We build a bench instrument in which a small load is raised, lowered and pressed against a stop under step control. We need a linear stepper motor actuator, complete with mounting bracket, tip and plugged harness.

1. Volume is 3,000 a year.
2. Usable stroke is 31.8 mm. The moving end must not turn, and the instrument gives it no guide.
3. It lifts 3 kg slowly (30 N), on the axis or at the outer screw of item 9. It also pushes or pulls 40 N on the axis for up to 5 s, a quarter of the time.
4. It survives 133 N pressed on the tip along the axis.
5. Lightly loaded, it reaches 102 mm/s.
6. A full step moves it 0.06 mm or less. Lost motion is 0.15 mm or less when new.
7. Our two-phase drive boards give plain 12 V, or a controlled current from up to 40 V. Continuous input is 7.5 W at most, in dry indoor air up to 40 °C.
8. The motor's face follows NEMA 11. The bracket bolts to a flat wall parallel to the axis and 18.4 mm from it, on two M3 screws 20 mm apart.
9. The moving end carries a 4 mm ball on the axis, which seats in our cup. A side finger, parallel to the wall, takes two M2.5 screws that stand square to the wall, 19.2 and 30.2 mm from the axis.
10. Body, bracket and lead outlet fit in 36 mm from the wall and 35 mm along it. Over the whole travel, everything fits in 175 mm along the axis.
11. Mass with harness is 250 g at most.
12. The harness reaches at least 130 mm and plugs into our latching socket: four ways in one row at 2.54 mm pitch, for 0.64 mm square pins.

---

## What 30 N and a side finger ask

The hard case is 30 N at the finger's outer screw: 30 × 30.2 = 906 N mm of tilt, with no guide outside the unit. The actuator must therefore drive, guide and stop its own rod.

Speed and step size pull on the screw's lead from both sides. With 200 steps a turn, a 0.06 mm step allows a lead of 12 mm at most, while a short lead needs high step rates.

## Where nut, screw and guide go

| Choice | Taken | Alternative | Why the alternative loses |
|---|---|---|---|
| Drive | Nut inside a hollow rotor; the screw slides through the motor | Screw turns in front of the motor, nut in a sliding tube | Bush 8, nut 11 and stroke 32 need 51 mm of guide, and at full stroke the supports are 9.5 mm apart: 906 / 9.5 = 95 N on each |
| Lead | 10.16 mm, 0.0508 mm a step | 5.08 mm | 102 mm/s would need about 4,000 steps/s instead of 2,000, against the winding's inductance |
| Rotor | Two magnets, four toothed cups | One magnet, two cups | Half the torque, about 42 N mm; 30 N asks 30 × 10.16 / 2π = 48.5 before friction |

With the nut far back in the rotor and a splined bush in the sleeve's nose, the supports stay 62 mm apart over the whole stroke. Each takes 906 / 62 = 15 N. The price is a screw that stands 19.8 mm behind the motor when retracted.

## Torque against thrust

With grease friction of 0.10 to 0.15 in screw and spline, 30 N asks an estimated 65 to 77 N mm, and a load at the outer finger screw 8 more. Hot and stepping slowly, the motor should give about 85 N mm on 12 V, 90 at 0.28 A and 115 at 0.4 A. The 40 N push asks 87 to 103, so it needs 0.4 A. All these torques are still to be tested.

Each phase is four coils of 8.7 Ω, 34.8 Ω in all. A quarter of the time at 0.4 A and the rest at 0.2 A has an rms of √(0.25 × 0.16 + 0.75 × 0.04) = 0.26 A, below the winding's continuous 0.28 A.

## Holding a 0.07 mm air gap

That torque rests on a small gap: a 16.00 bore round a 15.86 rotor. The bonded stator is honed, and the rotor is ground after assembly. Each bell has a 15.99 spigot in the honed bore, with its bearing seat inside that spigot, so the painted outside has no part in the alignment.

At the worst sizes 0.062 mm a side is left. Seat position takes 0.013, play 0.010, bearing run-out 0.013, heat 0.005 and straightness 0.005, which leaves 0.016 mm.

## Bearings, preload and stops

Two 8 × 14 × 4 ball bearings carry the rotor. A push goes through the rear bearing into the rear bell and the tie screws. A pull goes through the front bearing and a wave washer into the guide sleeve.

The washer gives 40 N, above the rated pull. The sleeve's M14 × 0.75 thread sets it: screwed down until the washer is flat, then backed off 30°, which is 0.06 mm. A ring nut locks it.

A collar and an E-clip on the rod meet the bush's two faces, 32.0 mm of travel apart.

## The rod's thin places

The rod has twelve teeth, 5.6 mm over their tips. Where the hob runs out, its neck is 3.7 mm. At full stroke the neck is about 56 mm from the nut's middle: 14.6 × 55.7 / 4.97 mm³ = 164 MPa. The screw's 4 mm spigot is bonded 8 mm deep in the rod and cross-pinned.

The arm does not hang on its M3 thread alone. An 8 mm bore sits over the 7.95 mm collar and takes the tilt. A set screw locks the finger once a gauge has aimed it.

## Pieces and how they are made

| Piece | Material | Process and what it asks |
|---|---|---|
| Bells | aluminium A380 | die-cast with draft; spigots and seats turned, holes drilled |
| Laminations, 89 stator and 64 rotor | electrical steel M270-35A, 0.35 | stamped; 459,000 sheets a year justify dies |
| Coil insulators | PA6-GF30 | moulded, one shape for both ends |
| Slot liners | PET film | die-cut, creased |
| Winding board | FR4 | etched |
| Lead grommet | silicone | moulded |
| Rotor shell | brass C360 | turned and milled; non-magnetic, so it does not short the magnets |
| Drive nut | PPS-GF40 | moulded in the shell round a threaded core |
| Guide sleeve | aluminium 6061-T6 | turned, cross-drilled, anodised |
| Spline bush | acetal | moulded in the sleeve |
| Ring nut | steel 11SMnPb30 | turned, slotted |
| Spline rod, stop collar | stainless 303 | turned; rod hobbed |
| Bracket | aluminium 6061-T6 | milled from sawn angle |
| Tip arm | aluminium 6061-T6 | milled from block |
| Label | PET | die-cut |

Bearings, magnets, winding wire, rolled four-start screw, wave washer, clip, pins, screws, ball tip and plug parts are bought.

## Leads that never flex

All wiring is on the fixed side. Each phase ends on two pins, which a small ring board joins to the leads. The pins are unevenly spaced, so the board fits one way only. The grommet grips the leads in the rear bell's notch. They then run in a braid to the plug.

## Building it nose down

1. The wave washer is dropped into the front bell. The wound stator, rotor and rear bell follow, and four M2.5 × 38 screws tie them together.
2. Screw and rod are bonded and pinned. The clip goes on, the sleeve with the ring nut on its thread slides over the spline, and the collar is pressed on.
3. The greased screw is wound into the nut. The sleeve is set and locked.
4. Bracket, arm and plug follow.

Bracket and arm come off from outside. Clip and collar trap the sleeve, so rod and sleeve are exchanged as one unit and the preload is set again.

## Check against the brief

- **Volume, 3,000 a year:** met by the processes chosen; tooling is not costed.
- **Stroke, no turning:** met, 32.0 mm between stops for the 31.8 asked; the spline holds the rod, with about 1.5° of play.
- **3 kg, 30 N:** to be tested. On the axis, 77 N mm stands against 85 on 12 V. At the outer finger screw the worst case is 85 against 85, so that load needs controlled current. A stall would drop the load, so every 3 kg lift runs at 0.4 A, within the time limits of the 40 N push: 115 / 85 = 1.35. The brief sets no such limits for a lift, so this is a miss unless the buyer accepts them before release.
- **40 N for 5 s:** to be tested, at 0.4 A. A 40 N pull cancels the preload, and the worst-case air gap falls to an estimated 0.006 mm.
- **133 N on the tip:** to be tested. It can push the rod back to its stop, where the bush's four plugs see 133 / 43 mm² = 3.1 MPa. Before that, the rear bearing carries it, with the 40 N of preload on top.
- **102 mm/s:** to be tested. It needs the 40 V supply, and thrust falls with speed.
- **Step and lost motion:** met on the axis, 0.0508 mm against 0.06, and about 0.10 mm against 0.15 when new (0.06 in the thread, 0.04 from the spline). At the finger, a load that reverses also tilts the rod in its play: 30.2 × (0.08 + 0.06) / 62 = 0.07 mm more, up to about 0.17 in all, so lost motion there counts as missed. Nut and spline need less play, or the buyer has to confirm before release that no load reverses there.
- **Input 7.5 W:** on plain 12 V, met once warm at about 6.2 W, but missed from cold: 2 × 12² / 34.8 = 8.3 W. At a controlled 0.28 A, missed too: the hot copper alone takes 2 × 0.28² × 47.8 Ω = 7.5 W, which leaves no margin for iron loss and work. The boards therefore always control the current, to 0.26 A rms at most: 2 × 0.07 × 47.8 = 6.7 W leaves 0.8 W for iron loss, work and the coil that holds the brake open. Whether that is enough has to be worked out with the brake, then tested; until then the need counts as missed.
- **40 °C air:** to be tested; the winding is estimated at 115 °C, within class B. The outside may then burn a hand, so the motor needs a vented guard; its room and the cooling have to be worked out.
- **NEMA 11 face, wall, ball and finger:** met as drawn: 22 mm pilot and M2.5 holes 23 mm apart; flange 18.4 mm from the axis, its two M3 20 mm apart; 4 mm ball on the axis; M2.5 at 19.2 and 30.2 mm, square to the wall.
- **Room:** met without brake and guard, 32.7 of 36 mm from the wall, 30.9 of 35 along it, 156.7 of 175 along the axis; with them it has to be worked out.
- **Mass:** to be weighed; the estimate is 205 g, and the drawn volumes come to about 222 g, both without brake and guard.
- **Harness:** met for the motor, about 150 mm where 130 is the least, with the required plug; its four ways are taken, so the brake needs a plug of its own and a switched supply in the instrument, which the buyer has yet to agree to.

The steep screw runs back without current, and there is no brake, so a power cut drops the load. The rotor needs a spring-applied brake that holds more than the 48.5 N mm of a 30 N load; its room, mass, input and two leads have to be worked out, with about 28 g left for brake and guard and no free way in the plug.

Two more points stay open. The stops have no buffer, so the blow of a run into them at full speed has to be worked out before release. The glass-filled nut depends on grease, and its wear is unproven; for long life I would plan on half the rated load. The brief asks for all of it, so the buyer has to name the life, and the nut must pass a wear test at 30 N or change its material.

The model that follows doesn't have brake and guard yet. Next:

1. Size and draw brake and guard, and work out the blow on the stops; release waits for all of these.
2. Settle the lifts' time limits, reversing loads at the finger, the nut's life and the brake's plug and supply with the buyer, and test the nut's wear and the lifts, on the axis and at the finger; release waits for this too.
3. Measure the input at 0.26 A rms, brake included, before the first delivery.

design.py (build123d, millimetres) builds the pieces and their assembly, and ends with product, the parts list, where each made piece names the folder of its shop programs. Its other words: bodies: what moves as one, the first standing still; joins: how the copies of a body hold; joints: a tree, each at 0 in the pose drawn; flexible: thin and springy; stops: copies that meet at the end of a range; couples: gears, screws, belts and cables; cables: drawn only; order: each copy with the way it comes from, and how far; show: about six seconds of the product at work; stands: false if it is held, hung or bolted down; mounted: what a wall, door or bench holds; in_place: wound, tied or threaded where it sits; yearly: how many are made in a year; spec: the ratings, loads, sizes and flows of such a product; lead: screwed in along its way; drives: what moves each axis; tools: tool points with their payload; tolerances: datums, sizes and fits that matter, by piece. Part 1 of 2:

FILE: design.py
"""Captive stepper linear actuator, 28 mm double stack, with its mounting bracket, tip arm and harness."""
import math

from build123d import *


# Edges
LEAD_IN = 0.3
EDGE = 0.2
THREAD_CHAMFER = 0.5

# Motor frame
FRAME = 28.1  # across the bells at their rims
FRAME_R = 1.6
BODY_L = 45
HOLE_PITCH = 23  # NEMA 11
FACE_THREAD, FACE_PITCH = 2.5, 0.45  # NEMA 11: M2.5
TIE_HOLE = 2.8
PILOT_D = 21.98  # NEMA 11: 22, 0 to -0.05
PILOT_H = 2
REAR_H = 6.4
BELL_DRAFT = 1.5
CORE_DRAFT, CAST_R = 3, 0.6  # inside the bells
BELL_ROOM, BELL_ROOM_R = 25.7, 2  # octagon round the end turns
REAR_FLOOR = 1
FRONT_FLOOR = 3
HUB_D = 16.7  # as cast, at the rim
SPIGOT_D, SPIGOT_H = 15.99, 1.5  # centres each bell in the stator's honed bore
RELIEF_H = 2.6  # corner reliefs for the tie screws' heads
RELIEF_IN = 3  # their sides, from the screws
RELIEF_R = 4
RELIEF_EDGE_R = 0.8
EXIT_D = 7  # the screw's way out at the rear
RING_RELIEF_D, RING_RELIEF_H = 11.6, 0.5  # clears the rear bearing's inner ring
NOTCH_W = 9.6  # lead exit, at the outside
NOTCH_WEDGE = 10  # its sides widen inward
TIE_L = 38  # a trade length between the standard's 35 and 40
CAP_L = 6
HEAD_D, CAP_HEAD_H, PAN_HEAD_H = 4.5, 2.5, 1.7
CORNERS = [(x * HOLE_PITCH / 2, y * HOLE_PITCH / 2) for x in (-1, 1) for y in (-1, 1)]

# Stator
SHEET = 0.35
STATOR_SHEETS = 89
STATOR_W = 27.9
STATOR_R = 2.2
INDEX_X = -5.4  # notch that shows which way a sheet lies
INDEX_W = 1
INDEX_DEPTH = 0.4
BORE_D = 16
POLES, POLE_TEETH, TEETH = 8, 6, 50  # 200 steps a turn
POLE_W = 2.7
SHOE_BACK = 9.2  # from the axis; the iron behind the tooth gaps carries the outer teeth's flux
YOKE = 12.1  # from the axis to the slots' floor
SLOT_MOUTH = 0.9  # passes a winding needle of 0.6
GAP_MOUTH, GAP_FLOOR, GAP_DEPTH = 0.63, 0.48, 0.5  # between two teeth, on stator and rotor
FINISH_STOCK = 0.05  # a side, honed from the stator's bore and ground from the rotor's teeth
STACK_L = STATOR_SHEETS * SHEET
FRONT_Z = REAR_H + STACK_L
FRONT_H = BODY_L - FRONT_Z
BELL_TOP = FRONT_H + PILOT_H
MIDDLE_Z = REAR_H + STACK_L / 2

# Slot liners and end insulators
LINER_PLAY, LINER_T, LINER_R = 0.01, 0.19, 0.2  # polyester film, class B
LINER_LIP = 3.2  # from the pole's middle
LINER_L = STACK_L - 0.15
LINED = LINER_PLAY + LINER_T
END_PLATE = 0.8
PLATE_BORE = 17.2
PLATE_MOUTH = 1.2
RIM_W = 25
FLANGE_H = 3.25
INNER_FLANGE, INNER_FLANGE_W = 9.4, 5  # its face, from the axis
OUTER_FLANGE, OUTER_FLANGE_W = 11.7, 6.6
POST_R, POST_D, POST_H = 12.2, 2.2, 2  # in each slot's outer corner
PEG_D, PEG_L = 1.2, 1.2  # under each post; the pegs centre and clock the insulator in the slots

# Winding, terminals, board and grommet
TURNS, WIRE_D, ENAMEL_D = 130, 0.16, 0.18
COIL_OHMS = 8.7  # 10.3 m of wire
SIDE_BUILD, END_BUILD = 2.45, 2.3
NEEDLE_LANE = 0.8  # stays free between the two coils of a slot; copper fills 43% of the rest
PHASES = {"A": (1, 3, 5, 7), "B": (4, 2, 8, 6)}  # the poles, in the order in which one wire is wound on them
TERMINAL_SLOTS = {1: 0, 7: 6, 4: 3, 6: 4}  # end coil: the slot whose post has its pin; uneven, so the board fits one way only
TERMINAL_D, TERMINAL_L, TERMINAL_SEAT, TERMINAL_HOLE = 0.5, 4.5, 0.55, 0.7
TERMINAL_ANGLES = [(slot + 0.5) * 360 / POLES for slot in TERMINAL_SLOTS.values()]
BOARD_T = 0.8
BOARD_W, BOARD_R = 24.6, 1
BOARD_BORE = 17.6
BOARD_Z = REAR_H - FLANGE_H - BOARD_T
TONGUE_W, TONGUE_ROOT, TONGUE_R = 7.2, 11, 0.5  # carries the leads' pads, and the grommet sits on it
LEAD_X = (2.4, 0.8, -0.8, -2.4)  # phase A, A', B, B'
LEAD_PAD_Y, LEAD_PAD_W, LEAD_PAD_L = 10.7, 1.1, 2  # on the board's rear face, away from the coils
LEAD_D = 1  # 26 AWG, 125 C
LEAD_GRIP_D = 0.8  # the grommet's holes squeeze the leads
LEAD_Z = BOARD_Z - LEAD_D / 2
GROMMET_W, GROMMET_H, GROMMET_LIP = 12, 5.8, 2.5  # its flange outside the bell
GROMMET_PLAY = 0.1  # between its ears and the board

# Bearings and rotor
BEARING_BORE, BEARING_OD, BEARING_W = 8, 14, 4  # MR148ZZ
INNER_RING_D, OUTER_RING_D = 9.8, 12.4
BALL_CIRCLE, BEARING_BALL = 10.9, 2
SEAT_D = 14.01
REAR_BEARING_Z = 1.7
FRONT_BEARING_Z = 36.6
WASHER_OD, WASHER_ID, WASHER_T, WASHER_H = 13.7, 11.2, 0.35, 0.41  # three waves; 0.63 high when free, 40 N as fitted
AIR_GAP = 0.07
ROTOR_D = BORE_D - 2 * AIR_GAP
CUP_SHEETS = 16
MAGNET_OD, MAGNET_ID, MAGNET_T = 15.2, 9.2, 2
CUP_L = CUP_SHEETS * SHEET
ROTOR_Z = MIDDLE_Z - 2 * CUP_L - MAGNET_T
SHELL_L = FRONT_BEARING_Z + BEARING_W - REAR_BEARING_Z
SHELL_D = 9
SHELL_BORE = 6.2
KEYWAY_W, KEYWAY_FLOOR, KEYWAY_OVER = 1.6, 4.02, 1  # its floor, from the axis, clears the journal; it runs on into the collar
KEY_PLAY = 0.01  # a flank: a cup can turn 0.13 degrees of its tooth pitch of 7.2
MARK_D, MARK_R, MARK_TURN = 0.8, 6, 30  # a hole beside the key shows which way up a cup lies
JOURNAL_D = 8.005
SHOULDER_D = 9.4
SHOULDER_L = 0.8
SHELL_COLLAR_D = 10.5
BOND = 0.02  # glue line under the cups
NUT_Z = 12.6
NUT_L = 11
LUG_W = 2.4
LUG_L = 5.5
GATE_SINK = 0.6  # one lug stops short, so its gate mark clears the cups
CUP_SEAT = ROTOR_Z - REAR_BEARING_Z  # along the shell
FRONT_SHOULDER = SHELL_L - BEARING_W
NUT_MIDDLE = NUT_Z + NUT_L / 2 - REAR_BEARING_Z

# Lead screw: 3/16 in acme, 0.4 in lead, right hand
SCREW_D = 4.76
LEAD = 10.16
STARTS = 4
SCREW_ROOT = 3.2
FLANK = 14.5
BACKLASH = 0.06
NUT_BORE = 3.4
NUT_MAJOR = 4.84  # a centralising thread: the screw's crests bear here, so a side load doesn't wedge the flanks
NUT_MOUTH = 5.2
SCREW_L = 44.8
SCREW_CHAMFER = 0.8
SCREW_SPIGOT_D, SCREW_SPIGOT_L, SCREW_SPIGOT_R = 3.98, 8, 0.2  # bonded in the rod's socket; the thread's roots run on through it and key the bond
CROSS_PIN_D, CROSS_PIN_L, CROSS_PIN_WALL, CROSS_PIN_Z = 1.5, 5, 0.3, 5.5  # ISO 8752, over the socket's mouth
PITCH = LEAD / STARTS
PITCH_R = (SCREW_D + SCREW_ROOT) / 4

# Guide sleeve, bush and ring nut
SLEEVE_D = 14
SLEEVE_BORE = 9.8
SLEEVE_REACH = 39.5  # over the mounting face
SLEEVE_PITCH = 0.75  # M14 x 0.75
SLEEVE_THREAD_L, SLEEVE_RELIEF_D, SLEEVE_RELIEF_W = 10.7, 12.9, 1.5
BELL_RELIEF_D, BELL_RELIEF_RAMP = 14.3, 0.5  # its ramp leads the wave washer into the seat
SEAT_OVER = 0.3  # the front bell's seat runs on so far past the wave washer, and centres it
SLEEVE_TURN = -96  # where its spanner notch comes to stand
SPANNER_W, SPANNER_L, SPANNER_DEPTH = 3.3, 5.5, 0.5
PLUG_D = 3.7
PLUG_DOWN = 3.8
PLUG_ANGLE = 52  # to each side of a spanner notch
BUSH_DOWN = 0.5
BUSH_L, BUSH_MINOR, BUSH_MAJOR, SPLINE_PLAY = 8, 4.3, 5.8, 0.03
FLARE_L, FLARE_MINOR, FLARE_MAJOR, FLARE_PLAY = 0.8, 4.45, 6.2, 0.2  # the bush's mouth, where the rod enters
RING_D, RING_H = 20, 7.3
RING_BAND, RING_CONE = 3.3, 1.6
SKIRT_D, SKIRT_BORE = 16.7, 14.6
RING_THREAD_L = 4
RING_SLOTS = 3
RING_SLOT_W, RING_SLOT_R, RING_SLOT_FLOOR = 2.6, 1.05, 8.5
RING_TURN = -75
NOSE_Z = BODY_L + SLEEVE_REACH
SLEEVE_Z = FRONT_BEARING_Z + BEARING_W + WASHER_H
SLEEVE_L = NOSE_Z - SLEEVE_Z
BUSH_Z = NOSE_Z - BUSH_DOWN - BUSH_L
BELL_SEAT_TOP = SLEEVE_Z - FRONT_Z + SEAT_OVER
BELL_THREAD_Z = BELL_SEAT_TOP + SLEEVE_RELIEF_W
SPLINE_TURN = SLEEVE_TURN + PLUG_ANGLE
PLUG_ANGLES = [side + way * PLUG_ANGLE for side in (0, 180) for way in (1, -1)]

# Rod
RATED_STROKE = 31.8
STROKE = RATED_STROKE + 0.2  # between the stops; it outlasts the bush's and the rod's tolerances
EXTENDED = 21.2
MODULE, SPLINE_TEETH, PRESSURE_ANGLE = 0.4, 12, 20
SPLINE_D = MODULE * (SPLINE_TEETH + 2)
SPLINE_ROOT = MODULE * (SPLINE_TEETH - 2.5)
SPLINE_L = 59  # its plain end enters the rotor shell as it retracts
SOCKET_D, SOCKET_L = 4, 9  # in the plain end, with a wall of 0.8
NECK_D, NECK_L, NECK_TAPER_L, NECK_R = 3.7, 1.9, 2.8, 0.4  # the hob runs out here
CLIP_SHOULDER = 1.5  # the teeth go on behind the clip
ROD_THREAD, ROD_PITCH, ROD_END_L = 3, 0.5, 5.7  # M3
ROD_RELIEF_D, ROD_RELIEF_W = 2.3, 1.1
CLIP_BORE, CLIP_OD, CLIP_T, CLIP_GROOVE_W = 4, 9, 0.7, 0.75  # DIN 6799 4
COLLAR_D, COLLAR_L = 7.95, 6.5  # most of it is the arm's pilot
COLLAR_BORE, COLLAR_SEAT_D = 4.5, 4.55  # pressed over the teeth's stubs, which bite like a knurl
SHOULDER_EDGE = 0.1  # where the collar bears on the teeth's ends
ROD_THREAD_Z = SPLINE_L + COLLAR_L
ROD_RELIEF_Z = ROD_THREAD_Z - ROD_RELIEF_W
ROD_L = ROD_THREAD_Z + ROD_END_L
COLLAR_Z = NOSE_Z - BUSH_DOWN + EXTENDED
ROD_Z = COLLAR_Z - SPLINE_L
CLIP_TOP = SPLINE_L - BUSH_L - STROKE  # on the rod
CLIP_Z = CLIP_TOP - CLIP_T
TEETH_Z = CLIP_Z - CLIP_SHOULDER
NECK_Z = TEETH_Z - NECK_L
SCREW_Z = ROD_Z - SCREW_L
SCREW_TURN = (SCREW_Z - NUT_Z + PITCH / 2) / LEAD * 360  # sets the screw's teeth into the nut's grooves

# Bracket
BRACKET_W = 28.6
BRACKET_T = 3.2
BRACKET_BACK = -18.4  # the flange's outer face
BRACKET_H = 13.4
BRACKET_R = 0.8
FLANGE_R = 1
BRACKET_BORE = 22.1
BRACKET_HOLE = 2.9
MOUNT_THREAD, MOUNT_PITCH, MOUNT_Z = 3, 20, 8.4

# Tip arm
ARM_W, ARM_L, ARM_H = 10, 22.4, 10.5
FINGER_W, FINGER_H, FINGER_REACH = 7, 6.6, 33.3
ARM_R = 2.1
HEEL_R = 0.8
FINGER_THREAD = 2.5
FINGER_HOLES = (-19.2, -30.2)
BOSS_D, BOSS_H, BOSS_CHAMFER = 6, 6.2, 0.6
ARM_SEAT_D, ARM_SEAT_L = 8, 5.5  # slides on the collar, and carries the finger's moment past the M3
ARM_BACK = 0.2  # off the collar's end, 0 to 0.5 as the finger is aimed
ARM_THREAD_L = 7
SET_SCREW_D, SET_SCREW_L, SET_SCREW_Z = 3, 6, 2.7  # ISO 4026 M3, from the arm's tail
BALL_D, BALL_RISE = 4, 1  # its centre over the boss
STEM_D, STEM_L = 2.5, 4.5  # from the ball's centre
STEM_HOLE_D = 2.55  # the M3's core hole, drilled right through; the stem is bonded in
ARM_Z = COLLAR_Z + COLLAR_L + ARM_BACK - ARM_SEAT_L
BOSS_TOP = ARM_H + BOSS_H
BALL_Z = ARM_Z + BOSS_TOP + BALL_RISE
BALL_SEAT_D = 2 * (BALL_D / 2 * math.sqrt(2) - BALL_RISE)  # mouth of the 90 degree cone on which the ball rests
# The arm from the side: y, z and each corner's radius
ARM_SIDE = [(ARM_L / 2, 0, 0), (ARM_L / 2, ARM_H, ARM_R), (-FINGER_REACH, ARM_H, ARM_R), (-FINGER_REACH, ARM_H - FINGER_H, ARM_R),
            (-ARM_L / 2, ARM_H - FINGER_H, ARM_R), (-ARM_L / 2, 0, HEEL_R)]

# Label and harness
LABEL_W, LABEL_R, LABEL_T, LABEL_Z = 22.8, 3.5, 0.1, 22.2
BRAID_D = 4
BRAID_START = ((0, 23, 2.5), 92)  # place and heading behind the motor
LEAD_CIRCLE = 1.6  # the four leads inside it
BARE_L, BARE_TURN = 6, 14  # the leads between braid and plug
MARKER_L, MARKER_WALL = 25, 0.35
WAYS, PIN_PITCH, PIN_W = 4, 2.54, 0.64
PIN_Z = [((WAYS - 1) / 2 - k) * PIN_PITCH for k in range(WAYS)]
HOUSING_L, HOUSING_H, HOUSING_T = 21.5, 12.4, 4.6
SHROUD_L, SHROUD_T = 10, 6
WAIST_X, WAIST_L, WAIST_DEPTH = 9, 3.5, 0.4  # a recess in each narrow side
SOCKET_T = 3  # room for the mate
LATCH_SLOT_W, LATCH_SLOT_L, WINDOW_L, WINDOW_BACK = 1.6, 4.5, 2, 6.8
CAVITY_W, BARREL_W, BARREL_L, PIN_L, PIN_IN = 1.7, 1.6, 9, 15.5, 1
LANCE_X, LANCE_L, LANCE_W, LANCE_T, LANCE_RISE = 4, 3.5, 0.8, 0.2, 0.45
HOUSING_AT, HOUSING_TURN = (-62.7, 150.4, HOUSING_H / 2), 151
MARKERS = [((-6.7, 61.8, 4), 103.5), ((-35.2, 120.5, 5.2), 126.3)]  # middle and heading

ON_FLOOR = (Align.CENTER, Align.CENTER, Align.MIN)
HANGING = (Align.CENTER, Align.CENTER, Align.MAX)
FROM_LEFT = (Align.MIN, Align.CENTER)
ALONG_X = (Align.MIN, Align.CENTER, Align.CENTER)


def tan(degrees):
    return math.tan(math.radians(degrees))


def polar(radius, degrees):
    return radius * math.cos(math.radians(degrees)), radius * math.sin(math.radians(degrees))


def half_section(*points):
    """The section of a turned shape, from (diameter, z) pairs."""
    return Plane.XZ * Face(Wire.make_polygon([(d / 2, z) for d, z in points]))


def octagon(across, radius):
    with BuildSketch() as outline:
        RegularPolygon(across / 2, POLES, major_radius=False, rotation=180 / POLES)
        fillet(outline.vertices(), radius)
    return outline.sketch


def rims(part, diameter, z):
    """The circular edges of that diameter at that height."""
    return [e for e in part.edges().filter_by(GeomType.CIRCLE) if abs(2 * e.radius - diameter) < 1e-3 and abs(e.arc_center.Z - z) < 1e-3]


def cross_hole(diameter, z, turn=0):
    """A hole straight through the axis at that height."""
    with BuildPart() as hole:
        with BuildSketch(Plane((0, 0, z), z_dir=(*polar(1, turn), 0))):
            Circle(diameter / 2)
        extrude(amount=SLEEVE_D, both=True)
    return hole.part


def bell_outside(height):
    """A bell's drafted outside, from its rim on z = 0 up to its closed face."""
    with BuildPart() as outside:
        with BuildSketch():
            RectangleRounded(FRAME, FRAME, FRAME_R)
        extrude(amount=height, taper=BELL_DRAFT)
    return outside.part


def bell_room(depth):
    """The room for the end turns, between a bell's wall and its hub."""
    with BuildPart() as room:
        extrude(octagon(BELL_ROOM, BELL_ROOM_R), amount=depth, taper=CORE_DRAFT)
        Cone(HUB_D / 2, HUB_D / 2 + depth * tan(CORE_DRAFT), depth, align=ON_FLOOR, mode=Mode.SUBTRACT)
        fillet(room.faces().sort_by(Axis.Z)[-1].edges(), CAST_R)
    return room.part


def bell_spigot():
    with BuildPart() as spigot:
        Cylinder(SPIGOT_D / 2, SPIGOT_H, align=HANGING)
        chamfer(rims(spigot, SPIGOT_D, -SPIGOT_H), LEAD_IN)
    return spigot.part


def lead_notch(reach=FRAME):
    """The wedge-shaped lead exit in the rear bell's wall."""
    inner, outer = BELL_ROOM / 2 - 1, FRAME / 2
    wide = NOTCH_W / 2 + (outer - inner) * tan(NOTCH_WEDGE)
    side = [(wide, inner), (NOTCH_W / 2, outer + 0.1), (NOTCH_W / 2, reach)]
    with BuildPart() as notch:
        with BuildSketch():
            Polygon(*side, *[(-x, y) for x, y in reversed(side)], align=None)
        extrude(amount=REAR_H - REAR_FLOOR, taper=CORE_DRAFT)
    return notch.part


def rear_bell_outside():
    with BuildPart() as outside:
        add(bell_outside(REAR_H))
        with BuildSketch(Plane.XY.offset(REAR_H - RELIEF_H)):
            with GridLocations(FRAME + HOLE_PITCH - 2 * RELIEF_IN, FRAME + HOLE_PITCH - 2 * RELIEF_IN, 2, 2):
                RectangleRounded(FRAME, FRAME, RELIEF_R)
        extrude(amount=RELIEF_H, taper=-CORE_DRAFT, mode=Mode.SUBTRACT)
        noses = [e for e in outside.edges().filter_by(GeomType.LINE) if abs(e.center().Z - REAR_H + RELIEF_H / 2) < 0.01 and max(abs(e.center().X), abs(e.center().Y)) > FRAME / 2 - 0.5]
        fillet(noses, RELIEF_EDGE_R)
    return outside.part


def make_rear_bell():
    """The rim lies on z = 0, the rear face at z = REAR_H."""
    seat = REAR_H - REAR_BEARING_Z
    with BuildPart() as bell:
        add(rear_bell_outside())
        add(bell_room(REAR_H - REAR_FLOOR), mode=Mode.SUBTRACT)
        add(lead_notch(), mode=Mode.SUBTRACT)
        add(bell_spigot())
        # Bearing seat, relief for the inner ring, and the screw's exit
        revolve(half_section((0, -SPIGOT_H), (SEAT_D + 2 * LEAD_IN, -SPIGOT_H), (SEAT_D, LEAD_IN - SPIGOT_H), (SEAT_D, seat), (RING_RELIEF_D, seat),
                             (RING_RELIEF_D, seat + RING_RELIEF_H), (EXIT_D, seat + RING_RELIEF_H), (EXIT_D, REAR_H), (0, REAR_H)), Axis.Z, mode=Mode.SUBTRACT)
        with GridLocations(HOLE_PITCH, HOLE_PITCH, 2, 2):
            Hole(TIE_HOLE / 2)
    return bell.part


def make_front_bell():
    """The rim lies on z = 0, the NEMA 11 face at z = FRONT_H."""
    with BuildPart() as bell:
        add(bell_outside(FRONT_H))
        add(bell_room(FRONT_H - FRONT_FLOOR), mode=Mode.SUBTRACT)
        add(bell_spigot())
        with Locations((0, 0, FRONT_H)):
            Cylinder(PILOT_D / 2, PILOT_H, align=ON_FLOOR)
        chamfer(rims(bell, PILOT_D, BELL_TOP), LEAD_IN)
        # Bearing seat, thread relief and the sleeve's thread
        revolve(half_section((0, -SPIGOT_H), (SEAT_D + 2 * LEAD_IN, -SPIGOT_H), (SEAT_D, LEAD_IN - SPIGOT_H), (SEAT_D, BELL_SEAT_TOP), (BELL_RELIEF_D, BELL_SEAT_TOP + BELL_RELIEF_RAMP),
                             (BELL_RELIEF_D, BELL_THREAD_Z), (SLEEVE_D, BELL_THREAD_Z), (SLEEVE_D, BELL_TOP), (0, BELL_TOP)), Axis.Z, mode=Mode.SUBTRACT)
        chamfer(rims(bell, SLEEVE_D, BELL_TOP), LEAD_IN)
        with GridLocations(HOLE_PITCH, HOLE_PITCH, 2, 2):
            Hole(FACE_THREAD / 2)
    return bell.part


def slot_outline(shoe=SHOE_BACK, side=POLE_W / 2, floor=YOKE, mouth=SLOT_MOUTH):
    """The winding slot between two poles, about +x."""
    half = 180 / POLES
    corners = [Vector(x, side).rotate(Axis.Z, -half) for x in (shoe, floor)]
    lip = shoe / math.cos(math.radians(half)) - mouth / 2 * tan(half)
    lower = [(BORE_D / 2 - 1, -mouth / 2), (lip, -mouth / 2), *[(c.X, c.Y) for c in corners]]
    return [*lower, (floor / math.cos(math.radians(half)), 0), *[(x, -y) for x, y in reversed(lower)]]


def tooth_gap(way):
    """The gap between two teeth, cut from the air gap outward (1) or inward (-1)."""
    side = [(-way * 0.1, GAP_MOUTH / 2 + 0.1 * (GAP_MOUTH - GAP_FLOOR) / 2 / GAP_DEPTH), (way * GAP_DEPTH, GAP_FLOOR / 2)]
    return [*side, *[(x, -y) for x, y in reversed(side)]][::-way]


def stator_bore(diameter=BORE_D):
    """The bore with the gaps between each pole's teeth."""
    gaps = [pole * 360 / POLES + (k - (POLE_TEETH - 2) / 2) * 360 / TEETH for pole in range(POLES) for k in range(POLE_TEETH - 1)]
    with BuildSketch() as bore:
        Circle(diameter / 2)
        with Locations(*[Location(polar(BORE_D / 2, a), a) for a in gaps]):
            Polygon(*tooth_gap(1), align=None)
    return bore.sketch


def make_stator_lamination():
    with BuildPart() as sheet:
        with BuildSketch():
            RectangleRounded(STATOR_W, STATOR_W, STATOR_R)
            add(stator_bore(), mode=Mode.SUBTRACT)
            with PolarLocations(0, POLES, 180 / POLES):
                Polygon(*slot_outline(), align=None, mode=Mode.SUBTRACT)
            with GridLocations(HOLE_PITCH, HOLE_PITCH, 2, 2):
                Circle(TIE_HOLE / 2, mode=Mode.SUBTRACT)
            with Locations((INDEX_X, -STATOR_W / 2)):
                Rectangle(INDEX_W, 2 * INDEX_DEPTH, mode=Mode.SUBTRACT)
        extrude(amount=SHEET)
    return sheet.part


def liner_line(inset):
    """One face of a slot liner, from lip to lip."""
    lip = Vector(SHOE_BACK + inset, LINER_LIP).rotate(Axis.Z, -180 / POLES)
    return [(lip.X, lip.Y), *slot_outline(SHOE_BACK + inset, POLE_W / 2 + inset, YOKE - inset)[2:-2], (lip.X, -lip.Y)]


def make_slot_liner():
    """Creased film that springs out against the slot's walls; the two insulators shut it in."""
    outer, inner = liner_line(LINER_PLAY), liner_line(LINED)
    with BuildPart() as liner:
        with BuildSketch() as section:
            Polygon(*outer, *reversed(inner), align=None)
            for line, radius in ((outer, LINER_R + LINER_T), (inner, LINER_R)):
                fillet([section.vertices().sort_by_distance(corner)[0] for corner in line[1:-1]], radius)
        extrude(amount=LINER_L, dir=(0, 0, 1))
    return liner.part


def make_coil_insulator():
    """An end plate on z = 0, with two flanges for each coil's end turns and a post and a peg at each slot."""
    with BuildPart() as insulator:
        with BuildSketch() as plate:
            add(octagon(RIM_W, BELL_ROOM_R))
            Circle(PLATE_BORE / 2, mode=Mode.SUBTRACT)
            with PolarLocations(0, POLES, 180 / POLES):
                Polygon(*slot_outline(INNER_FLANGE, POLE_W / 2 + LINED, OUTER_FLANGE, PLATE_MOUTH), align=None, mode=Mode.SUBTRACT)
        extrude(amount=END_PLATE)
        with BuildSketch(Plane.XY.offset(END_PLATE)):
            with PolarLocations(0, POLES):
                Rectangle(INNER_FLANGE, INNER_FLANGE_W, align=FROM_LEFT)
            Circle(PLATE_BORE / 2, mode=Mode.SUBTRACT)
            with PolarLocations(OUTER_FLANGE, POLES):
                Rectangle(RIM_W / 2 - OUTER_FLANGE, OUTER_FLANGE_W, align=FROM_LEFT)
        extrude(amount=FLANGE_H - END_PLATE)
        with PolarLocations(POST_R, POLES, 180 / POLES):
            Cylinder(POST_D / 2, POST_H, align=ON_FLOOR)
            Cylinder(TERMINAL_SEAT / 2, POST_H, align=ON_FLOOR, mode=Mode.SUBTRACT)
            Cylinder(PEG_D / 2, PEG_L, align=HANGING)
        chamfer(rims(insulator, PEG_D, -PEG_L), EDGE)
    return insulator.part


def make_coil():
    """One pole's winding about the x axis, with the stack's middle on z = 0."""
    # Needle-wound in place from bought wire and drawn as one solid
    core, long = POLE_W / 2 + LINED, STACK_L + 2 * END_PLATE
    inner, outer, wide = SHOE_BACK + LINED, YOKE - LINED, core + SIDE_BUILD
    lane = NEEDLE_LANE / 2 / math.cos(math.pi / POLES)
    side = [(inner, inner * tan(180 / POLES) - lane), ((wide + lane) / tan(180 / POLES), wide), (outer, wide)]
    with BuildPart() as coil:
        with BuildSketch(Plane.YZ.offset(INNER_FLANGE)):
            RectangleRounded(2 * wide, long + 2 * END_BUILD, END_BUILD)
        extrude(amount=OUTER_FLANGE - INNER_FLANGE)
        with Locations((inner, 0, 0)):
            Box(outer - inner, 2 * wide, LINER_L, align=ALONG_X)
        with BuildSketch() as section:
            Polygon(*[(x, -y) for x, y in side], *reversed(side), align=None)
            Rectangle(YOKE, 2 * core, align=FROM_LEFT, mode=Mode.SUBTRACT)
            chamfer([v for v in section.vertices() if abs(abs(v.Y) - core) < 1e-6 and v.X > OUTER_FLANGE], LINER_R)
            with Locations((INNER_FLANGE, 0)):
                Rectangle(OUTER_FLANGE - INNER_FLANGE, 2 * core, align=FROM_LEFT)
        extrude(amount=long, both=True, mode=Mode.INTERSECT)
        Box(YOKE, 2 * core, long, align=ALONG_X, mode=Mode.SUBTRACT)
        fillet(coil.faces().sort_by(Axis.X)[0].inner_wires()[0].edges(), LINER_R)
        # The end turns lie against the posts
        with Locations(*[(0, 0, way * (LINER_L / 2 + POST_H)) for way in (1, -1)]), PolarLocations(POST_R, 2, -180 / POLES, 720 / POLES):
            Cylinder(POST_D / 2, 2 * POST_H, mode=Mode.SUBTRACT)
    return coil.part


def make_terminal_pin():
    """The winder wraps a phase's end round it, between the post and the board."""
    with BuildPart() as pin:
        Cylinder(TERMINAL_D / 2, TERMINAL_L, align=HANGING)
        chamfer(pin.edges().filter_by(GeomType.CIRCLE), 0.1)
    return pin.part


def board_outline(play=0.0):
    with BuildSketch() as outline:
        add(octagon(BOARD_W + 2 * play, BOARD_R))
        with Locations((0, TONGUE_ROOT + play + BOARD_W / 2)), GridLocations(TONGUE_W + 2 * play + BOARD_W, 0, 2, 1):
            RectangleRounded(BOARD_W, BOARD_W, TONGUE_R, mode=Mode.SUBTRACT)
    return outline.sketch


def make_winding_board():
    """Lies on the rear insulator's flanges, and joins the four terminal pins to the leads."""
    with BuildPart() as board:
        with BuildSketch():
            add(board_outline())
            Circle(BOARD_BORE / 2, mode=Mode.SUBTRACT)
            with Locations(*[polar(POST_R, a) for a in TERMINAL_ANGLES]):
                Circle(TERMINAL_HOLE / 2, mode=Mode.SUBTRACT)
        extrude(amount=BOARD_T)
    return board.part


def make_lead_grommet():
    """Fills the rear bell's notch, in that bell's coordinates, and grips the four leads."""
    inside = RIM_W / 2 + GROMMET_PLAY
    with BuildPart() as wedge:
        add(lead_notch())
        with Locations((0, inside, 0)):
            Box(FRAME, FRAME / 2 - inside, REAR_H, align=(Align.CENTER, Align.MIN, Align.MIN), mode=Mode.INTERSECT)
    with BuildPart() as grommet:
        # Two ears lie behind the wall; the board's tongue stands between them, so a pull can't fold them in
        add(bell_room(REAR_H - REAR_FLOOR))
        with Locations((0, FRAME / 2, FLANGE_H + GROMMET_PLAY)):
            Box(GROMMET_W, FRAME / 2 - TONGUE_ROOT, REAR_H, align=(Align.CENTER, Align.MAX, Align.MIN), mode=Mode.INTERSECT)
        extrude(board_outline(GROMMET_PLAY), amount=REAR_H, mode=Mode.SUBTRACT)
        add(wedge.part)
        with BuildSketch(Plane.XZ.offset(-FRAME / 2)):
            with Locations((0, REAR_H / 2)):
                RectangleRounded(GROMMET_W, GROMMET_H, 1)
        extrude(amount=-GROMMET_LIP)
        with BuildSketch(Plane.XZ):
            with Locations(*[(x, REAR_H - LEAD_Z) for x in LEAD_X]):
                Circle(LEAD_GRIP_D / 2)
        extrude(amount=-FRAME, mode=Mode.SUBTRACT)
    return grommet.part


def shell_section(play=0.0, key_play=0.0):
    with BuildSketch() as section:
        Circle(SHELL_D / 2 + play)
        with Locations((KEYWAY_FLOOR + play, 0)):
            Rectangle(SHELL_D, KEYWAY_W - 2 * key_play, align=FROM_LEFT, mode=Mode.SUBTRACT)
    return section.sketch


def lug_slots(z):
    """Two slots straight through the shell, crossing at that height."""
    with BuildPart() as slots:
        with BuildSketch(Plane.YZ.shift_origin((0, 0, z)), Plane.XZ.shift_origin((0, 0, z))):
            SlotOverall(LUG_L, LUG_W, rotation=90)
        extrude(amount=SHELL_D, both=True)
    return slots.part


def make_rotor_shell():
    """Hollow brass shaft."""
    with BuildPart() as shell:
        Cylinder(JOURNAL_D / 2, SHELL_L, align=ON_FLOOR)
        revolve(half_section((0, BEARING_W), (SHOULDER_D, BEARING_W), (SHOULDER_D, BEARING_W + SHOULDER_L), (SHELL_COLLAR_D, BEARING_W + SHOULDER_L),
                             (SHELL_COLLAR_D, CUP_SEAT), (SHELL_D, CUP_SEAT), (SHELL_D, FRONT_SHOULDER), (0, FRONT_SHOULDER)), Axis.Z)
        chamfer(rims(shell, JOURNAL_D, 0) + rims(shell, JOURNAL_D, SHELL_L), LEAD_IN)
        chamfer(rims(shell, SHELL_D, FRONT_SHOULDER), EDGE)
        Hole(SHELL_BORE / 2)
        chamfer(rims(shell, SHELL_BORE, SHELL_L), LEAD_IN)
        with BuildSketch(Plane.YZ.offset(KEYWAY_FLOOR)):
            with Locations((0, CUP_SEAT - KEYWAY_OVER + SHELL_L / 2)):
                SlotOverall(SHELL_L, KEYWAY_W, rotation=90)
        extrude(amount=SHELL_D, mode=Mode.SUBTRACT)
        add(lug_slots(NUT_MIDDLE), mode=Mode.SUBTRACT)
    return shell.part


def thread_width(radius, way):
    """Along the axis at that radius: the screw's groove (1), or the nut's, with its backlash (-1)."""
    return PITCH / 2 + way * 2 * (radius - PITCH_R) * tan(FLANK) + (BACKLASH if way < 0 else 0)


def thread_grooves(r0, r1, way, length):
    """Each turn of each start's groove; the first start passes +x at z = 0."""
    section = half_section(*[(2 * r, side * thread_width(r, way) / 2) for r, side in ((r0, -1), (r1, -1), (r1, 1), (r0, 1))])
    turn = Solid.sweep(section, Wire([Edge.make_helix(LEAD, LEAD, PITCH_R)]), is_frenet=True)
    return [[Pos(0, 0, k * LEAD) * Rot(0, 0, start * 360 / STARTS) * turn for start in range(STARTS)] for k in range(-1, math.ceil(length / LEAD + 0.1))]


def nut_blank():
    with BuildPart() as blank:
        add(lug_slots(NUT_L / 2))
        extrude(shell_section(), amount=NUT_L, mode=Mode.INTERSECT)
        Cylinder(SHELL_BORE / 2, NUT_L, align=ON_FLOOR)
        with Locations((-SHELL_D / 2, 0, 0)):
            Box(2 * GATE_SINK, SHELL_D, NUT_L, align=ON_FLOOR, mode=Mode.SUBTRACT)
    return blank.part


def make_drive_nut():
    """Moulded into the shell's bore and its four slots, round a polished threaded core."""
    with BuildPart() as nut:
        add(nut_blank())
        Hole(NUT_BORE / 2)
        chamfer(rims(nut, NUT_BORE, 0) + rims(nut, NUT_BORE, NUT_L), (NUT_MOUTH - NUT_BORE) / 2)
        for turn in thread_grooves(NUT_BORE / 2 - 0.1, NUT_MAJOR / 2, -1, NUT_L):
            add(turn, mode=Mode.SUBTRACT)
    return nut.part


def rotor_outline(diameter=ROTOR_D):
    with BuildSketch() as outline:
        Circle(diameter / 2)
        with PolarLocations(ROTOR_D / 2, TEETH, 90 / TEETH):
            Polygon(*tooth_gap(-1), align=None, mode=Mode.SUBTRACT)
    return outline.sketch


def make_rotor_lamination():
    """The teeth lie a quarter pitch off the key, so a cup turned over stands half a pitch off."""
    # The teeth are ground on the built rotor, which turns on its journals
    with BuildPart() as sheet:
        with BuildSketch():
            add(rotor_outline())
            add(shell_section(BOND, KEY_PLAY), mode=Mode.SUBTRACT)
            with Locations(polar(MARK_R, MARK_TURN)):
                Circle(MARK_D / 2, mode=Mode.SUBTRACT)
        extrude(amount=SHEET)
    return sheet.part


def make_ring_magnet():
    """The two rings turn like poles to each other."""
    with BuildPart() as magnet:
        Cylinder(MAGNET_OD / 2, MAGNET_T, align=ON_FLOOR)
        Hole(MAGNET_ID / 2)
        chamfer(magnet.edges().filter_by(GeomType.CIRCLE), 0.1)
    return magnet.part


def make_bearing_inner_ring():
    with BuildPart() as ring:
        Cylinder(INNER_RING_D / 2, BEARING_W, align=ON_FLOOR)
        Hole(BEARING_BORE / 2)
        chamfer(rims(ring, BEARING_BORE, 0) + rims(ring, BEARING_BORE, BEARING_W), 0.15)
        with Locations((0, 0, BEARING_W / 2)):
            Torus(BALL_CIRCLE / 2, BEARING_BALL / 2 + 0.02, mode=Mode.SUBTRACT)
    return ring.part


def make_bearing_outer_ring():
    """With its balls and both shields."""
    with BuildPart() as ring:
        Cylinder(BEARING_OD / 2, BEARING_W, align=ON_FLOOR)
        chamfer(ring.edges().filter_by(GeomType.CIRCLE), 0.15)
        Hole(INNER_RING_D / 2 + 0.03)
        with Locations((0, 0, 0), (0, 0, BEARING_W)):
            Cylinder(OUTER_RING_D / 2, 0.6, mode=Mode.SUBTRACT)
        with Locations((0, 0, BEARING_W / 2)):
            Torus(BALL_CIRCLE / 2, BEARING_BALL / 2)
    return ring.part


def make_wave_washer():
    """At its working height."""
    wave = (WASHER_H - WASHER_T) / 2
    edges = [Edge.make_spline([(*polar(d / 2, a), wave * (1 + math.cos(math.radians(3 * a)))) for a in range(0, 360, 10)], periodic=True) for d in (WASHER_ID, WASHER_OD)]
    with BuildPart() as washer:
        extrude(Face.make_surface_from_curves(*edges), amount=WASHER_T, dir=(0, 0, 1))
    return washer.part


def plug_holes(z, turn=0):
    with BuildPart() as holes:
        with BuildSketch(*[Plane((0, 0, z), z_dir=(*polar(1, a + turn), 0)) for a in PLUG_ANGLES]):
            Circle(PLUG_D / 2)
        extrude(amount=SLEEVE_D)
    return holes.part


def make_guide_sleeve():
    with BuildPart() as sleeve:
        Cylinder(SLEEVE_D / 2, SLEEVE_L, align=ON_FLOOR)
        chamfer(rims(sleeve, SLEEVE_D, 0), THREAD_CHAMFER)
        chamfer(rims(sleeve, SLEEVE_D, SLEEVE_L), EDGE)
        Hole(SLEEVE_BORE / 2)
        chamfer(rims(sleeve, SLEEVE_BORE, 0), LEAD_IN)
        chamfer(rims(sleeve, SLEEVE_BORE, SLEEVE_L), EDGE)
        # Thread relief, under the ring nut's skirt
        revolve(half_section((SLEEVE_RELIEF_D, SLEEVE_THREAD_L), (SLEEVE_D, SLEEVE_THREAD_L), (SLEEVE_D, SLEEVE_THREAD_L + SLEEVE_RELIEF_W),
                             (SLEEVE_RELIEF_D, SLEEVE_THREAD_L + SLEEVE_RELIEF_W)), Axis.Z, mode=Mode.SUBTRACT)
        add(plug_holes(SLEEVE_L - PLUG_DOWN), mode=Mode.SUBTRACT)
        floor = SLEEVE_D / 2 - SPANNER_DEPTH
        with BuildSketch(*[Plane((way * floor, 0, SLEEVE_L), x_dir=(0, 0, 1), z_dir=(way, 0, 0)) for way in (1, -1)]):
            SlotOverall(2 * SPANNER_L, SPANNER_W)
        extrude(amount=1, mode=Mode.SUBTRACT)
    return sleeve.part


def spline_section(root_d, tip_d, play=0.0):
    """Involute teeth, one of them on +x, grown by play on each flank."""
    pitch_r = MODULE * SPLINE_TEETH / 2
    base_r = pitch_r * math.cos(math.radians(PRESSURE_ANGLE))

    def half_angle(r):
        roll = math.acos(min(base_r / r, 1))
        return 90 / SPLINE_TEETH + math.degrees(tan(PRESSURE_ANGLE) - math.radians(PRESSURE_ANGLE) - math.tan(roll) + roll + play / base_r)

    root, tip, step = root_d / 2, tip_d / 2, 360 / SPLINE_TEETH
    with BuildSketch() as section:
        with BuildLine():
            for a in [k * step for k in range(SPLINE_TEETH)]:
                for side in (-1, 1):
                    foot, *flank = [polar(r, a + side * half_angle(r)) for r in (root, base_r, (base_r + tip) / 2, tip)]
                    Line(foot, flank[0])
                    ThreePointArc(*flank)
                ThreePointArc(*[polar(tip, a + side * half_angle(tip)) for side in (-1, 0, 1)])
                ThreePointArc(polar(root, a + half_angle(root)), polar(root, a + step / 2), polar(root, a + step - half_angle(root)))
        make_face()
    return section.sketch


def bush_bore():
    """The inside spline, flared where the rod enters."""
    mouth, throat = spline_section(FLARE_MINOR, FLARE_MAJOR, FLARE_PLAY).face(), Pos(0, 0, FLARE_L) * spline_section(BUSH_MINOR, BUSH_MAJOR, SPLINE_PLAY).face()
    with BuildPart() as bore:
        loft([mouth, throat], ruled=True)
        extrude(throat, amount=BUSH_L - FLARE_L, dir=(0, 0, 1))
    return bore.part


def make_spline_bush():
    """Moulded in the sleeve's nose; its four plugs fill the cross holes."""
    with BuildPart() as bush:
        add(plug_holes(BUSH_L + BUSH_DOWN - PLUG_DOWN, -PLUG_ANGLE))
        Cylinder(SLEEVE_D / 2, BUSH_L, align=ON_FLOOR, mode=Mode.INTERSECT)
        Cylinder(SLEEVE_BORE / 2, BUSH_L, align=ON_FLOOR)
        add(bush_bore(), mode=Mode.SUBTRACT)
    return bush.part


def make_ring_nut():
    with BuildPart() as nut:
        revolve(half_section((SLEEVE_D, 0), (RING_D, 0), (RING_D, RING_BAND), (SKIRT_D, RING_BAND + RING_CONE), (SKIRT_D, RING_H),
                             (SKIRT_BORE, RING_H), (SKIRT_BORE, RING_THREAD_L + (SKIRT_BORE - SLEEVE_D) / 2), (SLEEVE_D, RING_THREAD_L)), Axis.Z)
        chamfer(rims(nut, RING_D, 0) + rims(nut, SKIRT_D, RING_H), EDGE)
        with BuildSketch():
            with PolarLocations(RING_SLOT_FLOOR, RING_SLOTS):
                RectangleRounded(RING_D, RING_SLOT_W, RING_SLOT_R, align=FROM_LEFT)
        extrude(amount=RING_H, mode=Mode.SUBTRACT)
    return nut.part


def drill_point(diameter, z, way, angle=118):
    return (0, z + way * diameter / 2 / tan(angle / 2))


def make_spline_rod():
    with BuildPart() as rod:
        revolve(half_section((SOCKET_D, 0), (SPLINE_D, 0), (SPLINE_D, NECK_Z - NECK_TAPER_L), (NECK_D, NECK_Z), (NECK_D, TEETH_Z), (SPLINE_D, TEETH_Z),
                             (SPLINE_D, CLIP_Z), (CLIP_BORE, CLIP_Z), (CLIP_BORE, CLIP_Z + CLIP_GROOVE_W), (SPLINE_D, CLIP_Z + CLIP_GROOVE_W),
                             (SPLINE_D, SPLINE_L), (COLLAR_SEAT_D, SPLINE_L), (COLLAR_SEAT_D, ROD_RELIEF_Z), (ROD_RELIEF_D, ROD_RELIEF_Z),
                             (ROD_RELIEF_D, ROD_THREAD_Z), (ROD_THREAD, ROD_THREAD_Z), (ROD_THREAD, ROD_L), (0, ROD_L), drill_point(SOCKET_D, SOCKET_L, 1), (SOCKET_D, SOCKET_L)), Axis.Z)
        chamfer(rims(rod, ROD_THREAD, ROD_L), THREAD_CHAMFER)
        chamfer(rims(rod, COLLAR_SEAT_D, ROD_RELIEF_Z) + rims(rod, SPLINE_D, 0), LEAD_IN)
        chamfer(rims(rod, SPLINE_D, SPLINE_L), SHOULDER_EDGE)
        chamfer(rims(rod, SOCKET_D, 0), EDGE)
        fillet(rims(rod, NECK_D, TEETH_Z), NECK_R)
        with BuildSketch(Plane.XY.offset(NECK_Z)):
            Circle(SPLINE_D)
            add(spline_section(SPLINE_ROOT, SPLINE_D + 0.1), mode=Mode.SUBTRACT)
        extrude(amount=ROD_RELIEF_Z - NECK_Z, mode=Mode.SUBTRACT)
        add(cross_hole(CROSS_PIN_D, CROSS_PIN_Z), mode=Mode.SUBTRACT)
    return rod.part


def make_lead_screw():
    """Rolled stock, bought cut to length with its end turned."""
    top = SCREW_L + SCREW_SPIGOT_L
    with BuildPart() as screw:
        revolve(half_section((0, 0), (SCREW_D, 0), (SCREW_D, SCREW_L), (SCREW_SPIGOT_D, SCREW_L), (SCREW_SPIGOT_D, top), (0, top)), Axis.Z)
        chamfer(rims(screw, SCREW_D, 0), SCREW_CHAMFER)
        chamfer(rims(screw, SCREW_SPIGOT_D, top), THREAD_CHAMFER)
        fillet(rims(screw, SCREW_SPIGOT_D, SCREW_L), SCREW_SPIGOT_R)
        for turn in thread_grooves(SCREW_ROOT / 2, SCREW_D / 2 + 0.1, 1, top):
            add(turn, mode=Mode.SUBTRACT)
        # Drilled through rod and screw together, once the bond has cured
        add(cross_hole(CROSS_PIN_D, SCREW_L + CROSS_PIN_Z, SPLINE_TURN - SCREW_TURN), mode=Mode.SUBTRACT)
    return screw.part


def make_spring_pin():
    """ISO 8752, as fitted."""
    with BuildPart() as pin:
        Cylinder(CROSS_PIN_D / 2, CROSS_PIN_L)
        chamfer(pin.edges().filter_by(GeomType.CIRCLE), CROSS_PIN_WALL / 2)
        Hole(CROSS_PIN_D / 2 - CROSS_PIN_WALL)
        Box(CROSS_PIN_D, 0.18, CROSS_PIN_L, align=ALONG_X, mode=Mode.SUBTRACT)
    return pin.part


def make_e_clip():
    """DIN 6799 4, the rod's inner stop."""
    with BuildPart() as clip:
        with BuildSketch():
            Circle(CLIP_OD / 2)
            Circle(CLIP_BORE / 2, mode=Mode.SUBTRACT)
            Polygon((0, 1.67), (1.8, 1.67), (CLIP_OD / 2, 2.6), (CLIP_OD / 2, -2.6), (1.8, -1.67), (0, -1.67), align=None, mode=Mode.SUBTRACT)
            with PolarLocations(2.1, 2, 115, 260):
                RectangleRounded(2.2, 2.2, 0.6, mode=Mode.SUBTRACT)
        extrude(amount=CLIP_T)
    return clip.part


def make_stop_collar():
    with BuildPart() as collar:
        Cylinder(COLLAR_D / 2, COLLAR_L, align=ON_FLOOR)
        chamfer(collar.edges().filter_by(GeomType.CIRCLE), EDGE)
        Hole(COLLAR_BORE / 2)
        chamfer(rims(collar, COLLAR_BORE, 0) + rims(collar, COLLAR_BORE, COLLAR_L), SHOULDER_EDGE)
    return collar.part


def make_bracket():
    """Sits on the NEMA 11 face, round its pilot."""
    length = BRACKET_W / 2 - BRACKET_BACK
    with BuildPart() as bracket:
        with BuildSketch():
            with Locations((BRACKET_BACK, 0)):
                RectangleRounded(length, BRACKET_W, BRACKET_R, align=FROM_LEFT)
        extrude(amount=BRACKET_H)
        with BuildSketch(Plane.YZ) as flange:
            Rectangle(BRACKET_W, BRACKET_H, align=(Align.CENTER, Align.MIN))
            fillet(flange.vertices().group_by(Axis.Y)[-1], FLANGE_R)
        extrude(amount=length, both=True, mode=Mode.INTERSECT)
        with Locations((BRACKET_BACK + BRACKET_T, 0, BRACKET_T)):
            Box(length, BRACKET_W, BRACKET_H, align=(Align.MIN, Align.CENTER, Align.MIN), mode=Mode.SUBTRACT)
        Hole(BRACKET_BORE / 2)
        chamfer(rims(bracket, BRACKET_BORE, 0), LEAD_IN)
        # The plate's upper edges are broken
        chamfer([e for e in bracket.edges().filter_by_position(Axis.Z, BRACKET_T, BRACKET_T) if e.center().X > BRACKET_BACK + BRACKET_T + EDGE], EDGE)
        with GridLocations(HOLE_PITCH, HOLE_PITCH, 2, 2):
            Hole(BRACKET_HOLE / 2)
        with BuildSketch(Plane.YZ.offset(BRACKET_BACK)):
            with Locations((0, MOUNT_Z)), GridLocations(MOUNT_PITCH, 0, 2, 1):
                Circle(MOUNT_THREAD / 2)
        extrude(amount=BRACKET_T, mode=Mode.SUBTRACT)
        chamfer([e for e in rims(bracket, MOUNT_THREAD, MOUNT_Z) if e.arc_center.X < BRACKET_BACK + EDGE], EDGE)
    return bracket.part

def make_tip_arm():
    with BuildPart() as arm:
        with BuildSketch(Plane.YZ) as side:
            Polygon(*[(y, z) for y, z, _ in ARM_SIDE], align=None)
            for y, z, radius in ARM_SIDE[1:]:
                fillet(side.vertices().sort_by_distance((y, z))[0], radius)
        extrude(amount=ARM_W / 2, both=True)
        with Locations((ARM_W / 2 - FINGER_W, -ARM_L / 2, 0)):
            Box(ARM_W, FINGER_REACH, ARM_H, align=(Align.MAX, Align.MAX, Align.MIN), mode=Mode.SUBTRACT)
        with Locations((0, 0, ARM_H)):
            Cylinder(BOSS_D / 2, BOSS_H, align=ON_FLOOR)
        chamfer(rims(arm, BOSS_D, BOSS_TOP), BOSS_CHAMFER)
        with BuildSketch(Plane.YZ):
            with Locations(*[(y, ARM_H - FINGER_H / 2) for y in FINGER_HOLES]):
                Circle(FINGER_THREAD / 2)
        extrude(amount=ARM_W, both=True, mode=Mode.SUBTRACT)
        chamfer(rims(arm, FINGER_THREAD, ARM_H - FINGER_H / 2), EDGE)
        # The collar's seat, the rod's M3, the hole for the ball's stem and the ball's seat
        thread_end = ARM_SEAT_L + ARM_THREAD_L
        revolve(half_section((0, 0), (ARM_SEAT_D, 0), (ARM_SEAT_D, ARM_SEAT_L), (ROD_THREAD, ARM_SEAT_L), (ROD_THREAD, thread_end), (STEM_HOLE_D, thread_end),
                             (STEM_HOLE_D, BOSS_TOP - (BALL_SEAT_D - STEM_HOLE_D) / 2), (BALL_SEAT_D, BOSS_TOP), (0, BOSS_TOP)), Axis.Z, mode=Mode.SUBTRACT)
        chamfer(rims(arm, ARM_SEAT_D, 0), LEAD_IN)
        chamfer(rims(arm, ROD_THREAD, ARM_SEAT_L), EDGE)
        # The set screw's thread
        with Locations(Plane((0, ARM_L / 2, SET_SCREW_Z), z_dir=(0, 1, 0))):
            CounterSinkHole(SET_SCREW_D / 2, SET_SCREW_D / 2 + EDGE, ARM_L / 2, 90)
    return arm.part


def make_set_screw():
    """ISO 4026 M3."""
    with BuildPart() as screw:
        Cylinder(SET_SCREW_D / 2, SET_SCREW_L, align=HANGING)
        chamfer(rims(screw, SET_SCREW_D, -SET_SCREW_L), 0.35)
        with BuildSketch():
            RegularPolygon(0.75, 6, major_radius=False)
        extrude(amount=-2, mode=Mode.SUBTRACT)
    return screw.part


def make_ball_tip():
    with BuildPart() as tip:
        Cylinder(STEM_D / 2, STEM_L, align=HANGING)
        chamfer(rims(tip, STEM_D, -STEM_L), LEAD_IN)
        Sphere(BALL_D / 2)
    return tip.part


def make_label():
    with BuildPart() as label:
        with BuildSketch():
            RectangleRounded(LABEL_W, LABEL_W, LABEL_R)
        extrude(amount=LABEL_T)
    return label.part


def make_cap_screw():
    """ISO 4762 M2.5"""
    with BuildPart() as screw:
        Cylinder(HEAD_D / 2, CAP_HEAD_H, align=ON_FLOOR)
        fillet(rims(screw, HEAD_D, CAP_HEAD_H), 0.3)
        Cylinder(FACE_THREAD / 2, CAP_L, align=HANGING)
        chamfer(rims(screw, FACE_THREAD, -CAP_L), LEAD_IN)
        with BuildSketch(Plane.XY.offset(CAP_HEAD_H)):
            RegularPolygon(1, 6, major_radius=False)
        extrude(amount=-1.3, mode=Mode.SUBTRACT)
        revolve(half_section((0, CAP_HEAD_H), (2.6, CAP_HEAD_H), (0, CAP_HEAD_H - 1.3 * tan(30))), Axis.Z, mode=Mode.SUBTRACT)
    return screw.part


def make_tie_screw():
    """JIS B 1111 pan head, M2.5"""
    with BuildPart() as screw:
        Cylinder(HEAD_D / 2, PAN_HEAD_H, align=ON_FLOOR)
        fillet(rims(screw, HEAD_D, PAN_HEAD_H), 1)
        Cylinder(FACE_THREAD / 2, TIE_L, align=HANGING)
        chamfer(rims(screw, FACE_THREAD, -TIE_L), LEAD_IN)
        for turn in (0, 90):
            with BuildSketch(Plane.XZ.rotated((0, 0, turn))):
                Polygon((-0.4, 0.4), (0.4, 0.4), (1.2, PAN_HEAD_H), (-1.2, PAN_HEAD_H), align=None)
            extrude(amount=0.3, both=True, mode=Mode.SUBTRACT)
    return screw.part


def make_plug_housing():
    """One row of four at 2.54; the leads enter at x = 0, and the mate's latch catches in the shroud's window."""
    mouth = HOUSING_L - SHROUD_L
    with BuildPart() as housing:
        Box(HOUSING_L, HOUSING_T, HOUSING_H, align=ALONG_X)
        with Locations((mouth, (SHROUD_T - HOUSING_T) / 2, 0)):
            Box(SHROUD_L, SHROUD_T, HOUSING_H, align=ALONG_X)
        with BuildSketch(Plane.XZ):
            with Locations(*[Location((WAIST_X, way * (HOUSING_H - WAIST_DEPTH) / 2), 90 + 90 * way) for way in (1, -1)]):
                Trapezoid(WAIST_L, WAIST_DEPTH, 45)
        extrude(amount=SHROUD_T, both=True, mode=Mode.SUBTRACT)
        with Locations((mouth + 1, 0, 0)):
            Box(SHROUD_L, SOCKET_T, WAYS * PIN_PITCH + 0.4, align=ALONG_X, mode=Mode.SUBTRACT)
        with BuildSketch(Plane.XZ):
            with Locations((HOUSING_L - LATCH_SLOT_L, 0)), GridLocations(0, 2 * PIN_PITCH, 1, 2):
                Rectangle(SHROUD_L, LATCH_SLOT_W, align=FROM_LEFT)
            with Locations((HOUSING_L - WINDOW_BACK, 0)), GridLocations(0, 2 * PIN_PITCH, 1, 2):
                Rectangle(WINDOW_L, LATCH_SLOT_W)
        extrude(amount=SHROUD_T, both=True, mode=Mode.SUBTRACT)
        with Locations(*[(0, 0, z) for z in PIN_Z]):
            Box(PIN_IN + BARREL_L, CAVITY_W, CAVITY_W, align=ALONG_X, mode=Mode.SUBTRACT)
            Box(HOUSING_L, PIN_W + 0.1, PIN_W + 0.1, align=ALONG_X, mode=Mode.SUBTRACT)
        # Windows for the pins' lances
        with Locations(*[(PIN_IN + LANCE_X - 0.05, -HOUSING_T / 2, z) for z in PIN_Z]):
            Box(LANCE_L, HOUSING_T, LANCE_W + 0.3, align=ALONG_X, mode=Mode.SUBTRACT)
    return housing.part


def make_crimp_pin():
    """Its lance springs out into the housing's window."""
    side, root = -BARREL_W / 2, LANCE_X + LANCE_L
    with BuildPart() as pin:
        Box(BARREL_L, BARREL_W, BARREL_W, align=ALONG_X)
        Box(PIN_L, PIN_W, PIN_W, align=ALONG_X)
        chamfer(pin.faces().sort_by(Axis.X)[-1].edges(), EDGE)
        with Locations((LANCE_X - EDGE, side, 0)):
            Box(LANCE_L + EDGE, 2 * LANCE_RISE, LANCE_W + EDGE, align=ALONG_X, mode=Mode.SUBTRACT)
        with BuildSketch():
            Polygon((LANCE_X, side - LANCE_RISE), (root, side), (root, side + LANCE_T), (LANCE_X, side - LANCE_RISE + LANCE_T), align=None)
        extrude(amount=LANCE_W / 2, both=True)
    return pin.part


def make_cable_marker():
    with BuildPart() as marker:
        with BuildSketch(Plane.YZ):
            Circle(BRAID_D / 2 + MARKER_WALL)
            Circle(BRAID_D / 2, mode=Mode.SUBTRACT)
        extrude(amount=MARKER_L / 2, both=True)
    return marker.part


def rotor_sheet_place(k):
    """The two inner cups are turned over."""
    cup = k // CUP_SHEETS
    z = ROTOR_Z + k * SHEET + (cup + 1) // 2 * MAGNET_T
    return Location((0, 0, z + SHEET), (180, 0, 0)) if cup in (1, 2) else Location((0, 0, z))


REAR_PLACE = Location((0, 0, REAR_H), (0, 180, 0))
HOUSING_PLACE = Location(HOUSING_AT, (0, 0, HOUSING_TURN))

if __name__ == "__main__":
    stator_sheet, rotor_sheet, insulator, coil = make_stator_lamination(), make_rotor_lamination(), make_coil_insulator(), make_coil()
    magnet, inner_ring, outer_ring = make_ring_magnet(), make_bearing_inner_ring(), make_bearing_outer_ring()
    liner, terminal = make_slot_liner(), make_terminal_pin()
    tie_screw, cap_screw, pin, marker = make_tie_screw(), make_cap_screw(), make_crimp_pin(), make_cable_marker()
    assembly = Compound(children=[
        REAR_PLACE * make_rear_bell(),  # Rear bell-1
        *[Location((0, 0, REAR_H + k * SHEET), (0, 0, 90 - 90 * (k % 4))) * stator_sheet for k in range(STATOR_SHEETS)],  # Stator lamination
        *[Location((0, 0, MIDDLE_Z - LINER_L / 2), (0, 0, (k + 0.5) * 360 / POLES)) * liner for k in range(POLES)],  # Slot liner
        Location((0, 0, REAR_H), (0, 180, 0)) * insulator,  # Coil insulator-1
        Location((0, 0, FRONT_Z)) * insulator,  # Coil insulator-2
        *[Location((*polar(POST_R, a), REAR_H)) * terminal for a in TERMINAL_ANGLES],  # Terminal pin
        *[Location((0, 0, MIDDLE_Z), (0, 0, k * 360 / POLES)) * coil for k in range(POLES)],  # Coil
        Location((0, 0, BOARD_Z)) * make_winding_board(),  # Winding board-1
        REAR_PLACE * make_lead_grommet(),  # Lead grommet-1
        Location((0, 0, FRONT_Z)) * make_front_bell(),  # Front bell-1
        *[Location((x, y, RELIEF_H), (180, 0, 0)) * tie_screw for x, y in CORNERS],  # Tie screw
        Location((0, 0, REAR_BEARING_Z)) * make_rotor_shell(),  # Rotor shell-1
        Location((0, 0, NUT_Z)) * make_drive_nut(),  # Drive nut-1
        *[rotor_sheet_place(k) * rotor_sheet for k in range(4 * CUP_SHEETS)],  # Rotor lamination
        *[Location((0, 0, z)) * magnet for z in (ROTOR_Z + CUP_L, MIDDLE_Z + CUP_L)],  # Ring magnet
        *[Location((0, 0, z)) * inner_ring for z in (REAR_BEARING_Z, FRONT_BEARING_Z)],  # Bearing inner ring
        *[Location((0, 0, z)) * outer_ring for z in (REAR_BEARING_Z, FRONT_BEARING_Z)],  # Bearing outer ring
        Location((0, 0, SLEEVE_Z - WASHER_H)) * make_wave_washer(),  # Wave washer-1
